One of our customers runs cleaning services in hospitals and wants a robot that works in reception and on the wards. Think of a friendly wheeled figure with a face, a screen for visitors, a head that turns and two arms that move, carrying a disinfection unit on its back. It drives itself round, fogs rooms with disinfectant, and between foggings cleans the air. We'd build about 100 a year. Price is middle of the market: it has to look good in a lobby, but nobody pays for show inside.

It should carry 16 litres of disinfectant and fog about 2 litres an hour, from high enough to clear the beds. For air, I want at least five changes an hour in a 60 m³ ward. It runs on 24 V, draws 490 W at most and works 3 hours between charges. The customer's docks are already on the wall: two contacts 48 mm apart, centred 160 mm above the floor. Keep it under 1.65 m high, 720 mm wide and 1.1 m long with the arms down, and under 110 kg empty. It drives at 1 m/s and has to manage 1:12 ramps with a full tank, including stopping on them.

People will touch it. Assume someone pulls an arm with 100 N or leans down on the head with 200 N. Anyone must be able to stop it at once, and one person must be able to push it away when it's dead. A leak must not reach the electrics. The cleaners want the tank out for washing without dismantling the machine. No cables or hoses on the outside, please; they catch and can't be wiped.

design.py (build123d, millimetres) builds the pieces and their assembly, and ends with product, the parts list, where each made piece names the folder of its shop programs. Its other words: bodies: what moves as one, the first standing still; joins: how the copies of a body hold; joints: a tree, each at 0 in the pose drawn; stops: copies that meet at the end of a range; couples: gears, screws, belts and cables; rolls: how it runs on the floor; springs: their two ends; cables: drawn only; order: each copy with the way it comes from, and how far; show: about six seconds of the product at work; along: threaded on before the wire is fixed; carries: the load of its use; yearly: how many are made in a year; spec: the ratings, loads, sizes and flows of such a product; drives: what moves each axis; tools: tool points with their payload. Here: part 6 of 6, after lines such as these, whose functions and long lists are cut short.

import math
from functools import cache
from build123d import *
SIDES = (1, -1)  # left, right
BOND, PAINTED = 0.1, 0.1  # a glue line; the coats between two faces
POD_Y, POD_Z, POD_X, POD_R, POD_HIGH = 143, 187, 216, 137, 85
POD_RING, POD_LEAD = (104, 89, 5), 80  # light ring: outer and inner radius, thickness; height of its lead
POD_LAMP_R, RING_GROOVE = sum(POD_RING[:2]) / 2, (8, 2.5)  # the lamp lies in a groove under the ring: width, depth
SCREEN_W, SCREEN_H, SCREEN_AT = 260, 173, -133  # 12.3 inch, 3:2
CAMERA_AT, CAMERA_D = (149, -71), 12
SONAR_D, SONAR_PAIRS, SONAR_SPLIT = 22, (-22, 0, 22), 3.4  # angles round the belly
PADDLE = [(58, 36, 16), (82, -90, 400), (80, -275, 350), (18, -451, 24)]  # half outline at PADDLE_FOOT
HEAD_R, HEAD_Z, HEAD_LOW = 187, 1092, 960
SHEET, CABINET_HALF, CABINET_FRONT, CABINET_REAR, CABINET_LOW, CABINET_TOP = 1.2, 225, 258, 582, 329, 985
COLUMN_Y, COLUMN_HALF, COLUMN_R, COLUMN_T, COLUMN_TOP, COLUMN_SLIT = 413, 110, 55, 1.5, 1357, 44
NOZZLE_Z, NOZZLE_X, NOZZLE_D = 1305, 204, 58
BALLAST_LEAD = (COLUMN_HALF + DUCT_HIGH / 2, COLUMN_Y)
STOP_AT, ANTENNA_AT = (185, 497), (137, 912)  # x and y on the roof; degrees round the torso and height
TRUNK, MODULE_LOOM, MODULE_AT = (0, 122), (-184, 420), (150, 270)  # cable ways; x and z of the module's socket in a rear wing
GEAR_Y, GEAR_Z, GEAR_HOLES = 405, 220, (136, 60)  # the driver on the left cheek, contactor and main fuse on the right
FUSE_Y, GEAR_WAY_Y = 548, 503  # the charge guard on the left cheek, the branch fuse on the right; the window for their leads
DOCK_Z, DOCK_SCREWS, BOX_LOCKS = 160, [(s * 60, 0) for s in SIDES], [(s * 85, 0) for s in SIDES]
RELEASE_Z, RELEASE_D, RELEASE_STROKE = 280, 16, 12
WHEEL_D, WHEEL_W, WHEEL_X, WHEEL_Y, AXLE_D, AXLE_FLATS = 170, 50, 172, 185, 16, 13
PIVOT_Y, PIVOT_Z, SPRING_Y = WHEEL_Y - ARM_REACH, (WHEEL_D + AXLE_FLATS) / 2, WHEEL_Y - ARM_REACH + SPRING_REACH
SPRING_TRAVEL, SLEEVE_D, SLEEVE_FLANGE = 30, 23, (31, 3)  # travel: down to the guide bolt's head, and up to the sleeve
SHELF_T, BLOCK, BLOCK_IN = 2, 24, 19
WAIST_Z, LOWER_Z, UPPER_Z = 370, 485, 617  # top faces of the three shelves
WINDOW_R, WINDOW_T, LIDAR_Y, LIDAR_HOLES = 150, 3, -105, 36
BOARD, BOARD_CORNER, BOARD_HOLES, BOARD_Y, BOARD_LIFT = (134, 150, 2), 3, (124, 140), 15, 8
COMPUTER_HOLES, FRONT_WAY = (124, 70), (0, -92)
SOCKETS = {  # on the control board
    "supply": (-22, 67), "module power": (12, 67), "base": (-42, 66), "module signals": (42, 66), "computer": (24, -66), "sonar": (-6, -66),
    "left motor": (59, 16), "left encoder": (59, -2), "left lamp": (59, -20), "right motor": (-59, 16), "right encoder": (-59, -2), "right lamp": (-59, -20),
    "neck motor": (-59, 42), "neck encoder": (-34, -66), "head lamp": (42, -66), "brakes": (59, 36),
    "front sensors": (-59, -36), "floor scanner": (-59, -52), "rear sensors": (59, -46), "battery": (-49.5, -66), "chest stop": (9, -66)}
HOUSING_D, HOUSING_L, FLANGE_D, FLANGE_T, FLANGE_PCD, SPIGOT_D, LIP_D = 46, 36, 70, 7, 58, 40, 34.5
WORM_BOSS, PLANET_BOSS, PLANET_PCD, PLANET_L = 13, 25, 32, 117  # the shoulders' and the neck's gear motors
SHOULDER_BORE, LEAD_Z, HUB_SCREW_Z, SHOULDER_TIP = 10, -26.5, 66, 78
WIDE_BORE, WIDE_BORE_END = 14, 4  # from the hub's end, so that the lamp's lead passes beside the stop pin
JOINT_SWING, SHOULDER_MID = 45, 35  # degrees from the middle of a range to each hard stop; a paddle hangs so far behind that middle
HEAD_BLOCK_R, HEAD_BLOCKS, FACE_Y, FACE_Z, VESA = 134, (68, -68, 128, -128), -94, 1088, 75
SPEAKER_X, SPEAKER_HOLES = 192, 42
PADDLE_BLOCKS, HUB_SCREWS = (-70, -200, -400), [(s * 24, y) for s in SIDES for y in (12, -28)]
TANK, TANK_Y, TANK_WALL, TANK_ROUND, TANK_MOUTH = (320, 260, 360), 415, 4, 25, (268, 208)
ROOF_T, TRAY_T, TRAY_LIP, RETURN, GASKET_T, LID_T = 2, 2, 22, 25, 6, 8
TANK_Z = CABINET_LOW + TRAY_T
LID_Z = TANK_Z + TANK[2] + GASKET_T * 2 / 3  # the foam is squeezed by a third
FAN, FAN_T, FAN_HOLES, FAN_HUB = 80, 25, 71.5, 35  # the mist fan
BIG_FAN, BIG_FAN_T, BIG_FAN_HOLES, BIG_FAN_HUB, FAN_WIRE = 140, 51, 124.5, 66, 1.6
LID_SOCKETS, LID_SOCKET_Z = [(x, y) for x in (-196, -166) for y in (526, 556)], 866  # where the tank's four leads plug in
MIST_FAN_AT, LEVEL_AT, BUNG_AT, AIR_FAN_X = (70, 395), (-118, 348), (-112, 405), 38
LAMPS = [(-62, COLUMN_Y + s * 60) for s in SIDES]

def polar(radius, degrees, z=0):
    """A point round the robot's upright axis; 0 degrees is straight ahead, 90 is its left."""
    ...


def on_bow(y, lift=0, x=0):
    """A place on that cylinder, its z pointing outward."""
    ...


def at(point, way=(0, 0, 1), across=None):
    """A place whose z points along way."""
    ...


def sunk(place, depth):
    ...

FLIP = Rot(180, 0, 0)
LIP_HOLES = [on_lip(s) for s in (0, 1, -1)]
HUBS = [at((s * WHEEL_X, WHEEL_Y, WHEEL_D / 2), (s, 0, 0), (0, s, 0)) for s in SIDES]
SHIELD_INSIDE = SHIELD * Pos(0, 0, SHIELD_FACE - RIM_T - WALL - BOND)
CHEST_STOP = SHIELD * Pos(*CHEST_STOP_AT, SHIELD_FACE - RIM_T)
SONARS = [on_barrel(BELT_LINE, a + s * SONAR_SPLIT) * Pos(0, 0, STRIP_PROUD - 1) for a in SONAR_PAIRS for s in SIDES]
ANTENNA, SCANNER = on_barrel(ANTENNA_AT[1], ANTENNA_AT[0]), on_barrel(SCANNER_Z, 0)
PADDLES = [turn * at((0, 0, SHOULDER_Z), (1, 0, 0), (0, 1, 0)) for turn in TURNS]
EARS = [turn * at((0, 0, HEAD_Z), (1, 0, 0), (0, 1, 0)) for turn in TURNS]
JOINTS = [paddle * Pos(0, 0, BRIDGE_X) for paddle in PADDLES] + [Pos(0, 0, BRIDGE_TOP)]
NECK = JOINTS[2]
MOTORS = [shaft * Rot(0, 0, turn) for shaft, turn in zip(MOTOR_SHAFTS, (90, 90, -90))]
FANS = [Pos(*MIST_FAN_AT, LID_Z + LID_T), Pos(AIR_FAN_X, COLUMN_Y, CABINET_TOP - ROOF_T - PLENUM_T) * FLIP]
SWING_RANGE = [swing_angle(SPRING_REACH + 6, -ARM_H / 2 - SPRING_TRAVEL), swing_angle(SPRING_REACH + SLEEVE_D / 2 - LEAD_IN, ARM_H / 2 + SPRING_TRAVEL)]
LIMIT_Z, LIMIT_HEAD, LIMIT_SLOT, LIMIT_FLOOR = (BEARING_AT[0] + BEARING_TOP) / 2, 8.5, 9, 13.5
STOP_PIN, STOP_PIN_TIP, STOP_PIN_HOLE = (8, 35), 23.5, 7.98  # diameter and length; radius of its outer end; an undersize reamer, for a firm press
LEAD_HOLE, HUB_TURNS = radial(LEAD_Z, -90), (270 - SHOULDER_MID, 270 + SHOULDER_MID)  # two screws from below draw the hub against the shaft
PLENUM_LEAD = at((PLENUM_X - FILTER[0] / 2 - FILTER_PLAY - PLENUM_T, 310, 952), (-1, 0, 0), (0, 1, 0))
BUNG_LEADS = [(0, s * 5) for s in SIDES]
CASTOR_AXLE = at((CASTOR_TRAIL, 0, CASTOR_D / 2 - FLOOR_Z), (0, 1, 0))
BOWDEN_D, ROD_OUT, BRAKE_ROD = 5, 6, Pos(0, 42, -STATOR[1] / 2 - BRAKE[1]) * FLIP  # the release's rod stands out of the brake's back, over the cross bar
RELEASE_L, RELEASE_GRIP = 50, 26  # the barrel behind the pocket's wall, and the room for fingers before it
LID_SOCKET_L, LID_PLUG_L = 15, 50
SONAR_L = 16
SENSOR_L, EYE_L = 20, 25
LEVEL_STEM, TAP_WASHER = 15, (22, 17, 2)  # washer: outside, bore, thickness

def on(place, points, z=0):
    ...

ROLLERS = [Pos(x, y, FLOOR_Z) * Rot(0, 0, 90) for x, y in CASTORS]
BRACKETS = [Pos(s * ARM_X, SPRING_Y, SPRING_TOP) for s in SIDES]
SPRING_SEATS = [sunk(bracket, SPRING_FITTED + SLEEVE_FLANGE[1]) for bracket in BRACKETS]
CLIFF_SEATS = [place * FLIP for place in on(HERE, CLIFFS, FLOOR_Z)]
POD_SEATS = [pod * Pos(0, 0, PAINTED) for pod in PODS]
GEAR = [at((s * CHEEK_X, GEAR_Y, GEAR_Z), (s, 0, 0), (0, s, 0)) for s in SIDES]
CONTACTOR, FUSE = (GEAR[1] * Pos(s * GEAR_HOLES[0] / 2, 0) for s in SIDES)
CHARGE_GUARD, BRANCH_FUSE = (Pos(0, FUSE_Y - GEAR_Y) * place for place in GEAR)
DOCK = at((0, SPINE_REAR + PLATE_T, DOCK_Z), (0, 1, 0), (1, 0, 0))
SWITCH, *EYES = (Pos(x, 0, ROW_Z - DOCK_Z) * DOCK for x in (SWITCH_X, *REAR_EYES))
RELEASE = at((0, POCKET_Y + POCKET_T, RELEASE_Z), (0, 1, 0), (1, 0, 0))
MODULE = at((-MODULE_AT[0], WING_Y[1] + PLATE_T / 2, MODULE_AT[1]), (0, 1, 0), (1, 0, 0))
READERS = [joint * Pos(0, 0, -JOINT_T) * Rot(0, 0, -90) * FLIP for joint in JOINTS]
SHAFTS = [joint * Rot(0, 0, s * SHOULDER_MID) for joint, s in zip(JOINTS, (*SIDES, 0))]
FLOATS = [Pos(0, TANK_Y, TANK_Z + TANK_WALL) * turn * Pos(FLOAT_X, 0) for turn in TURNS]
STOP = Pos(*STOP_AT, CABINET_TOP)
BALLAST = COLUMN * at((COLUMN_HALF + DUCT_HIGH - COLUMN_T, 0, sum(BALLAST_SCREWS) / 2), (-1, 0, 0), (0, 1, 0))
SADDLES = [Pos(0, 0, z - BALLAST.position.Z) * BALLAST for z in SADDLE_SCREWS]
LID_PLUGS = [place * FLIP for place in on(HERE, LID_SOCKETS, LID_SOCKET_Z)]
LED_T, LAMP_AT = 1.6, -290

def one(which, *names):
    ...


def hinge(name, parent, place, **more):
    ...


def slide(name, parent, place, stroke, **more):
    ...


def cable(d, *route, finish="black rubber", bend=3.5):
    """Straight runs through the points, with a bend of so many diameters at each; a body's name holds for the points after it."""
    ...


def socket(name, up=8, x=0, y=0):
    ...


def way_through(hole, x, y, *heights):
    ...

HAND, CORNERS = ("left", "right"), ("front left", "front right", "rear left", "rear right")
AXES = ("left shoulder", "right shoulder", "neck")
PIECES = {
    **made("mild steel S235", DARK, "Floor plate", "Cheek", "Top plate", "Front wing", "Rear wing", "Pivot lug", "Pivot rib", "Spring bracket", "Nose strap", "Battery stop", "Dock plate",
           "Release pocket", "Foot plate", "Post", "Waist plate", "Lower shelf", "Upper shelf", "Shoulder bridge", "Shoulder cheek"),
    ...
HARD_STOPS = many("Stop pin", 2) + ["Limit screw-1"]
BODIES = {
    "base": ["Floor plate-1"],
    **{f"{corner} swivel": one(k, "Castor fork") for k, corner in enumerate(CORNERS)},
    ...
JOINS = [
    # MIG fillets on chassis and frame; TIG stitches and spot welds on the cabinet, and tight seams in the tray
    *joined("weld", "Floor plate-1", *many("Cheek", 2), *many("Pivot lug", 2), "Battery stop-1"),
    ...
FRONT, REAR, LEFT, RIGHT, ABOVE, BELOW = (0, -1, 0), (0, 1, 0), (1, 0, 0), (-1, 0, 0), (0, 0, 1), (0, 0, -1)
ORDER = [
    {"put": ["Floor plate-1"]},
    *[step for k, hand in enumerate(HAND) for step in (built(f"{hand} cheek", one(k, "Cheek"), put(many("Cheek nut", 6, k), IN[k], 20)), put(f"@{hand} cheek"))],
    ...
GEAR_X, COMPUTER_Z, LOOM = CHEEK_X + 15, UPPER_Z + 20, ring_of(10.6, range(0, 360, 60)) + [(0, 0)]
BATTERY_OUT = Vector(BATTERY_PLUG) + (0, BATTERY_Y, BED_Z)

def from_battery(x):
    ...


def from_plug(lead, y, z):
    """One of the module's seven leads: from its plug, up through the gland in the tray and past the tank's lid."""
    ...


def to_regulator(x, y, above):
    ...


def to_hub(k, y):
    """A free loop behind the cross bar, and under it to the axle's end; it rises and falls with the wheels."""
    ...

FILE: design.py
def bowden(k):
    """From the handle, down through the chassis and along the cross bar to a brake."""
    s, rod = SIDES[k], HUBS[k] * BRAKE_ROD * Pos(0, 0, ROD_OUT)
    start, ahead = behind(RELEASE, RELEASE_L, 190, s * (BOWDEN_D / 2 + 0.2))
    return cable(BOWDEN_D, "brake release", start, "base", ahead, "swing", (s * 40, WHEEL_Y, rod.position.Z), f"{HAND[k]} brake rod", rod, bend=10)


def to_lid_socket(k, z):
    x, y = LID_SOCKETS[k]
    return [(MODULE_LOOM[0] - 16, y - 30, z), (x, y, z), sunk(LID_PLUGS[k], LID_SOCKET_L)]


def from_lid_plug(k, z):
    return [LID_PLUGS[k] * Pos(0, 0, LID_PLUG_L), (*LID_SOCKETS[k], z)]


def into_filter_box(y):
    return [PLENUM_LEAD * Pos(y, 0, out) for out in (60, -20)]


def behind(place, length, lead=15, x=0):
    """Out of the back of a sensor or button."""
    return [place * Pos(x, 0, -length), place * Pos(x, 0, -length - lead)]


def from_computer(x, end=-1, out=25):
    return [(x, BOARD_Y + end * reach, COMPUTER_Z) for reach in (60, 60 + out)]


def shoulder_cables(k):
    s, hand, paddle = SIDES[k], HAND[k], PADDLES[k]

    def rising(what, z):
        y = BOARD_Y + SOCKETS[f"{hand} {what}"][1]
        return [socket(f"{hand} {what}"), socket(f"{hand} {what}", 40), (s * 130, y * 0.7, 560), (s * 130, y * 0.7, z)]
    return [
        cable(4, *rising("motor", 760), MOTORS[k] * Pos(-125, 0, -16.5), MOTORS[k] * Pos(-94.4, 0, -16.5)),
        cable(4.5, *rising("encoder", 720), READERS[k] * Pos(110, 0, 5), READERS[k] * Pos(61.4, 0, 5)),
        cable(2, *rising("lamp", 780), JOINTS[k] * Pos(0, -70, LEAD_HOLE.position.Z), AXES[k], *on(SHAFTS[k], ((0, -34), (0, 1)), LEAD_Z),
              SHAFTS[k] * Pos(3, 0, WIDE_BORE_END - 2), *[SHAFTS[k] * Pos((WIDE_BORE + STOP_PIN[0]) / 4, 0, LIMIT_Z + z) for z in (-6, 8)],
              paddle * on_bow(0, 14) * Pos(0, -1, 0), *[paddle * on_bow(y, 12, 15) for y in (-50, -220)], paddle * on_bow(LAMP_AT + 12, 2.5)),
    ]


CABLES = [
    cable(8, *from_battery(-27), (-50, 400, 208), (-GEAR_X, 410, 208), FUSE * Pos(13, -12, 15), finish="red rubber"),
    cable(8, FUSE * Pos(0, 9, 28), FUSE * Pos(0, 9, 100), CONTACTOR * Pos(0, 9, 100), CONTACTOR * Pos(0, 9, 62), finish="red rubber"),
    cable(8, CONTACTOR * Pos(0, -9, 62), CONTACTOR * Pos(0, -9, 100), (-203, 360, 120), (GEAR_X, 360, 120), GEAR[0] * Pos(-45, -48.5, 15), finish="red rubber"),
    cable(8, *from_battery(10), (10, 380, 136), (GEAR_X, 380, 136), GEAR[0] * Pos(-25, -48.5, 15)),
    *[cable(7, GEAR[0] * Pos(x, -48.5, 15), (GEAR_X, GEAR_Y + x, 108), (SIDES[k] * 64, GEAR_Y + x, 108), *to_hub(k, -2)) for k, x in enumerate((0, 30))],
    cable(4, socket("brakes", y=2.5), socket("brakes", 58, y=2.5), *way_through(TRUNK, 13, 1, 553, 296), (45, 300, 296), RELEASE * Pos(0, -7, -RELEASE_L - 40), RELEASE * Pos(0, -7, -RELEASE_L)),
    *[cable(3, socket("brakes", x=1.5 * s, y=-2.5), socket("brakes", up, 1.5 * s, -2.5), *way_through(TRUNK, *lane, 495 + up, 284), (s * 75, 240, 250), (s * 75, 345, 160), *to_hub(k, 3.5))
      for k, (s, lane, up) in enumerate(zip(SIDES, ((3.5, 1), (1, 13.5)), (64, 28)))],
    bowden(0), bowden(1),
    cable(3, socket("battery"), socket("battery", 88), *way_through(TRUNK, -14, 2, 583, 262), BATTERY_OUT + (2, 55, 24), BATTERY_OUT + (2, 55, 0), BATTERY_OUT + (2, 0, 0)),
    cable(7, *from_battery(26), (26, GEAR_WAY_Y, 232), (GEAR_X, GEAR_WAY_Y, 232), CHARGE_GUARD * Pos(-20, 12, 15)),
    cable(7, CHARGE_GUARD * Pos(-20, -12, 15), (GEAR_X, GEAR_WAY_Y, 208), (24, GEAR_WAY_Y, 208), (24, 550, DOCK_Z), DOCK * Pos(24, 0)),
    cable(4, *from_battery(-4), (-20, 480, 240), *behind(SWITCH, 38, 25)[::-1]),
    cable(4.5, FUSE * Pos(-13, 12, 15), BRANCH_FUSE * Pos(13, 12, 15), finish="red rubber"),
    cable(4.5, BRANCH_FUSE * Pos(13, -12, 15), (-GEAR_X, GEAR_WAY_Y, 208), *to_regulator(-50, 23, 95), finish="red rubber"),
    cable(4.5, *from_battery(-15), *to_regulator(-36, 23, 80)),
    *[cable(4.5, socket("supply", 6, x, 5), *way_through(TRUNK, *lane, 500, 290), (outlet, 300, 270), *to_regulator(outlet, -23, 115), finish=colour)
      for x, lane, outlet, colour in ((-3, (-9, 7), -50, "black rubber"), (3, (-4, 11), -36, "red rubber"))],
    cable(8, socket("module power", 6, 0, 5), *way_through(TRUNK, 7, 8, 500, 274), *behind(MODULE, 13, 45, 3)[::-1]),
    cable(5, socket("module signals"), socket("module signals", 45), *way_through(TRUNK, 9, -5, 540, 280), *behind(MODULE, 13, 55, -5)[::-1]),
    cable(3, socket("front sensors"), socket("front sensors", 75), *way_through(TRUNK, -5, -6, 570, 298), (93, 80, 298), (93, -110, 298), (93, -290, 190), (93, -322, 102),
          *behind(CLIFF_SEATS[0], SENSOR_L, 12, -1.5)[::-1]),
    *[cable(3, *behind(cliff, SENSOR_L, 12, 1.5 * s), (s * 112, -310, 102), *behind(toe, SENSOR_L, 32, -1.5 * s)[::-1]) for s, cliff, toe in zip(SIDES, CLIFF_SEATS, LIP_HOLES[1:])],
    *[cable(3, *behind(toe, SENSOR_L, 18, 1.5 * s), (s * 140, -312, 122), (s * 8, -334, 122), *behind(LIP_HOLES[0], SENSOR_L, 18, 1.5 * s)[::-1]) for s, toe in zip(SIDES, LIP_HOLES[1:])],
    cable(3, socket("rear sensors"), socket("rear sensors", 70), *way_through(TRUNK, -2, 4, 565, 300), (-90, 260, 300), (-90, 520, 300), *behind(EYES[1], EYE_L, 35, -3)[::-1]),
    *[cable(3, *behind(a, EYE_L, 18, 3), *[eye * Pos(x, -36, -EYE_L - 18) for eye, x in ((a, 3), (b, -3))], *behind(b, EYE_L, 18, -3)[::-1]) for a, b in ((EYES[1], EYES[2]), (EYES[2], EYES[0]))],
    cable(3, *behind(EYES[0], EYE_L, 18, 3), EYES[0] * Pos(3, 50, -EYE_L - 18), *behind(CLIFF_SEATS[2], SENSOR_L, 25, 1.5)[::-1]),
    cable(3, *behind(CLIFF_SEATS[2], SENSOR_L, x=-1.5), *behind(CLIFF_SEATS[3], SENSOR_L)[::-1]),
    cable(4, socket("base", 8, 4), socket("base", 50, 4), *way_through(TRUNK, 0, -3, 545, 303), (70, 300, 290), (70, GEAR_WAY_Y, 255), (GEAR_X, GEAR_WAY_Y, 255), GEAR[0] * Pos(60, 35, 15)),
    cable(4, socket("base"), socket("base", 42), *way_through(TRUNK, -10, -4, 537, 300), (-80, 300, 270), (-80, 385, 250), (-135, 385, 240), CONTACTOR * Pos(-18, 0, 32)),
    *[cable(3, socket("base", 8, -4), socket("base", 34, -4), *way_through(TRUNK, 4 * s, -11, 529, 272), pod * Pos(0, POD_LEAD, -60), pod * Pos(0, POD_LEAD, 25),
            pod * Pos(0, POD_LAMP_R, 50), pod * Pos(0, POD_LAMP_R, POD_HIGH + BOND)) for s, pod in zip(SIDES, POD_SEATS)],

    cable(6, socket("computer"), socket("computer", 35), *way_through(FRONT_WAY, 8, 4, 570, COMPUTER_Z + 6), (20, BOARD_Y - 60, COMPUTER_Z + 6)),
    cable(4, (0, LIDAR_Y, WAIST_Z - SHELF_T), (0, LIDAR_Y, 420), *way_through(FRONT_WAY, 0, -10, 460, COMPUTER_Z), (0, BOARD_Y - 60, COMPUTER_Z)),
    *[cable(3, socket("sonar", 8, 8 * math.sin(math.radians(a))), socket("sonar", 30, 8 * math.sin(math.radians(a))), polar(150, a * 1.2 + s * 4, 522), sunk(sonar, 45), sunk(sonar, SONAR_L))
      for sonar, (a, s) in zip(SONARS, [(a, s) for a in SONAR_PAIRS for s in SIDES])],
    cable(3, socket("floor scanner"), socket("floor scanner", 60), (-30, -140, 570), *behind(SCANNER, SENSOR_L, 30)[::-1]),
    cable(4, socket("chest stop"), socket("chest stop", 38), (15, -150, 545), *behind(CHEST_STOP, 28, 32)[::-1]),
    cable(6, *from_computer(-35, out=40), (-35, -100, 760), SHIELD_INSIDE * Pos(-35, SCREEN_AT, -55), SHIELD_INSIDE * Pos(-35, SCREEN_AT, -12)),
    cable(3.5, *from_computer(40), (120, -80, 800), SHIELD_INSIDE * Pos(*CAMERA_AT, -60), SHIELD_INSIDE * Pos(*CAMERA_AT, -10)),
    cable(2.5, *from_computer(40, 1), (90, 130, 800), sunk(ANTENNA, 35), sunk(ANTENNA, 12)),
    *shoulder_cables(0), *shoulder_cables(1),
    cable(4, socket("neck motor"), socket("neck motor", 65), *way_through(TRUNK, -6, 0, 575, 710), *behind(MOTORS[2], PLANET_L, 25, -14)[::-1]),
    cable(4.5, socket("neck encoder"), socket("neck encoder", 35), *way_through(FRONT_WAY, -9, 2, 570, 800), READERS[2] * Pos(85, 0, 50), READERS[2] * Pos(85, 0, 5), READERS[2] * Pos(61.4, 0, 5)),
    cable(6, *from_computer(-20, 1, 30), (-20, 105, 720), *way_through((0, 0), 0, -3, 800, 880), "neck", (0, -3, 1000), (0, -3, FACE_Z), (0, FACE_Y, FACE_Z)),
    *[cable(3, *from_computer(5 * s, 1, 20), (5 * s, 95, 700), *way_through((0, 0), 4.5 * s, 2, 790, 880), "neck", (4.5 * s, 2, 1000), (30 * s, 2, 1060), ear * Pos(0, 0, 110), ear * Pos(0, 0, SPEAKER_X - 32))
      for s, ear in zip(SIDES, EARS)],
    *[cable(2, socket("head lamp", 8, s), socket("head lamp", 45, s), *way_through(FRONT_WAY, 10 + 2 * s, -6, 580, 700), *way_through((0, 0), 1.5 * s, 5.5, 820, 880), "neck", (1.5 * s, 5.5, 1000),
            (30 * s, 6, 1040), ear * Pos(0, -30, 130), ear * Pos(0, -30, 184.5), ear * Pos(0, -52, 186.3)) for s, ear in zip(SIDES, EARS)],

    *[cable(4, *from_plug(lead, y, z), *to_lid_socket(k, z)) for k, (lead, y, z) in enumerate(((4, 20, 902), (6, 4, 918), (5, 12, 910), (3, -4, 926)))],
    *[cable(4, *from_lid_plug(k, z), (-160, BUNG_AT[1] + y, z), *way_through(BUNG_AT, 0, y, z, 640), (30 * s, TANK_Y + 70, 560), (-40 * s, TANK_Y - 40, 480), place * Pos(20, 20, 100), place * Pos(20, 20, 30))
      for k, z, (_, y), s, place in zip((2, 3), (790, 775), BUNG_LEADS, SIDES, FLOATS)],
    cable(4, *from_lid_plug(0, 790), (-196, LEVEL_AT[1], 770), (*LEVEL_AT, 750), (*LEVEL_AT, LID_Z + LEVEL_STEM)),
    cable(4, *from_lid_plug(1, 755), (-140, 560, 750), FANS[0] * Pos(0, 140, 45), FANS[0] * Pos(0, 80, 45), FANS[0] * Pos(0, 80, 3), FANS[0] * Pos(0, FAN / 2, 3)),
    cable(5, *from_plug(2, -20, 930), *into_filter_box(3), FANS[1] * Pos(0, BIG_FAN / 2 + 30, 30), FANS[1] * Pos(0, BIG_FAN / 2, 30)),
    cable(5, *from_plug(0, -12, 885), (-110, 440, 900), *[(x, CABINET_REAR + 5, 910) for x in (-60, STOP_AT[0])], (*STOP_AT, 910), sunk(STOP, 28)),
    cable(5, *from_plug(1, -28, 920), *into_filter_box(-3), (BALLAST_LEAD[0], PLENUM_LEAD.position.Y - 3, 940), (*BALLAST_LEAD, 940), BALLAST * Pos(0, 54, 11.5)),
    *[cable(4, BALLAST * Pos(8 * s, -54, 11.5), SADDLES[1] * Pos(8 * s, -24, 11.5), (70, COLUMN_Y + 10 * s, 1252), (10, y + 15 * s, 1100), (-10, y, CABINET_TOP + 12), (x + 13, y, CABINET_TOP + 12), finish="white plastic")
      for s, (x, y) in zip(SIDES, LAMPS)],
]

SHOULDER_SWING = round(JOINT_SWING + math.degrees((LIMIT_HEAD - STOP_PIN[0]) / HOUSING_D), 1)  # the pin is thinner than the screw's head
JOINT_RANGES = [[round(SHOULDER_MID - s * SHOULDER_SWING, 1) for s in SIDES]] * 2 + [[-JOINT_SWING, JOINT_SWING]]

product = {
    "name": "Hospital disinfection service robot",
    "yearly": 100,
    "pieces": PIECES,
    "bodies": BODIES,
    "joins": JOINS,
    "joints": [
        *[hinge(f"{corner} swivel", "base", place) for corner, place in zip(CORNERS, ROLLERS)],
        *[hinge(f"{corner} roller", f"{corner} swivel", place * CASTOR_AXLE) for corner, place in zip(CORNERS, ROLLERS)],
        hinge("swing", "base", at((0, PIVOT_Y, PIVOT_Z), LEFT), range=SWING_RANGE),
        *[hinge(f"{hand} wheel", "swing", at(place.position, LEFT)) for hand, place in zip(HAND, HUBS)],
        slide("brake release", "base", RELEASE, RELEASE_STROKE, holds_by=["Brake release-1", "Release handle-1"]),
        *[slide(f"{hand} brake rod", "swing", place * BRAKE_ROD, RELEASE_STROKE) for hand, place in zip(HAND, HUBS)],
        *[hinge(name, "base", at(place.position, RIGHT), range=JOINT_RANGES[0]) for name, place in zip(AXES, JOINTS[:2])],
        hinge("neck", "base", NECK, range=JOINT_RANGES[2]),
        hinge("neck motor", "base", MOTORS[2]),
        *[hinge(name, "base", place) for name, place in zip(("mist fan", "air fan"), FANS)],
        slide("stop button", "base", STOP * FLIP, 4),
        slide("chest stop button", "base", CHEST_STOP * FLIP, 4),
    ],
    "stops": [{"joint": "swing", "at": end, "between": one(k, "Swing arm", stop)} for k in (0, 1) for end, stop in zip(SWING_RANGE, ("Guide bolt", "Bump sleeve"))]
    + [{"joint": name, "at": end, "between": [HARD_STOPS[k], f"Bearing housing-{k + 1}"]} for k, name in enumerate(AXES) for end in JOINT_RANGES[k]],
    "springs": [{"copy": f"Suspension spring-{k + 1}", "from": ["swing", list(SPRING_SEATS[k].position)], "to": ["base", list(sunk(BRACKETS[k], SLEEVE_FLANGE[1]).position)]} for k in (0, 1)],
    "couples": [{"follows": "neck motor", "drive": "neck", "between": ["Motor pulley-1", "Neck pulley-1"], "belt": "Belt-1"},
                *[{"follows": f"{hand} brake rod", "drive": "brake release", "ratio": 1, "cable": True} for hand in HAND]],
    "rolls": {"along": list(FRONT), "wheels": [[f"{hand} wheel", f"Tyre-{k + 1}"] for k, hand in enumerate(HAND)] + [[f"{corner} roller", f"Castor wheel-{k + 1}"] for k, corner in enumerate(CORNERS)]},
    "drives": [
        *[{"joint": f"{hand} wheel", "by": one(k, "Hub stator", "Hub rotor"), "rated": 6, "peak": 15, "speed": 1080, "brake": True} for k, hand in enumerate(HAND)],
        *[{"joint": AXES[k], "by": one(k, "Shoulder gearmotor", "Shoulder motor shaft"), "rated": 3.5, "peak": 4, "speed": 48, "brake": True} for k in (0, 1)],  # peak: where the coupling slips
        {"joint": "neck", "by": ["Neck gearmotor-1", "Neck motor shaft-1"], "rated": 2.2, "peak": 4, "speed": 48},  # rated: the belt's pull that the motor's shaft bears; peak: at the board's current limit
        {"joint": "mist fan", "by": ["Mist fan frame-1", "Mist fan rotor-1"], "rated": 0.006, "peak": 0.012, "speed": 49500},
        {"joint": "air fan", "by": ["Air fan frame-1", "Air fan rotor-1"], "rated": 0.055, "peak": 0.08, "speed": 45000},
    ],
    "tools": [{"on": "Tank-1", "at": [0, TANK_Y, TANK_Z + 105], "payload_kg": 16}, *[{"on": f"Paddle-{k + 1}", "at": list((PADDLES[k] * on_bow(PADDLE[-1][1])).position), "payload_kg": 0} for k in (0, 1)]],
    "carries": [{"on": ["Tank-1"], "newtons": 160}],
    "cables": CABLES,
    "order": ORDER,
    "show": [
        {"move": {"roll": 500, "neck": 40}, "seconds": 1.5},
        {"light": True, "move": {"left shoulder": 60, "right shoulder": 20, "neck": -40, "mist fan": 1080, "air fan": 1080}, "seconds": 1.8},
        {"move": {"roll": 1000, "left shoulder": -10, "right shoulder": 60, "neck": 0, "mist fan": 2160, "air fan": 2160}, "seconds": 1.7},
        {"move": {"left shoulder": 0, "right shoulder": 0, "mist fan": 2880, "air fan": 2880}, "seconds": 1.3},
    ],
    "spec": {
        "size": [None, None, 1500],
        "grams": 82000,
        "volts": 24, "watts": 490, "run_hours": 3,
        "loads": [{"on": "Paddle carrier-1", "newtons": 100, "way": list(LEFT), "at": list((PADDLES[0] * on_bow(PADDLE_BLOCKS[-1])).position)},  # a hand that pulls or leans
                  {"on": "Helmet front-1", "newtons": 200, "way": list(BELOW), "at": [0, -10, HEAD_Z + HEAD_R - 1]}],
        "flows": [{"of": "air", "bar": 0.002, "in": [*MIST_FAN_AT, LID_Z + LID_T / 2], "out": [NOZZLE_X + 20, COLUMN_Y, NOZZLE_Z], "bore": 20}],
    },
}
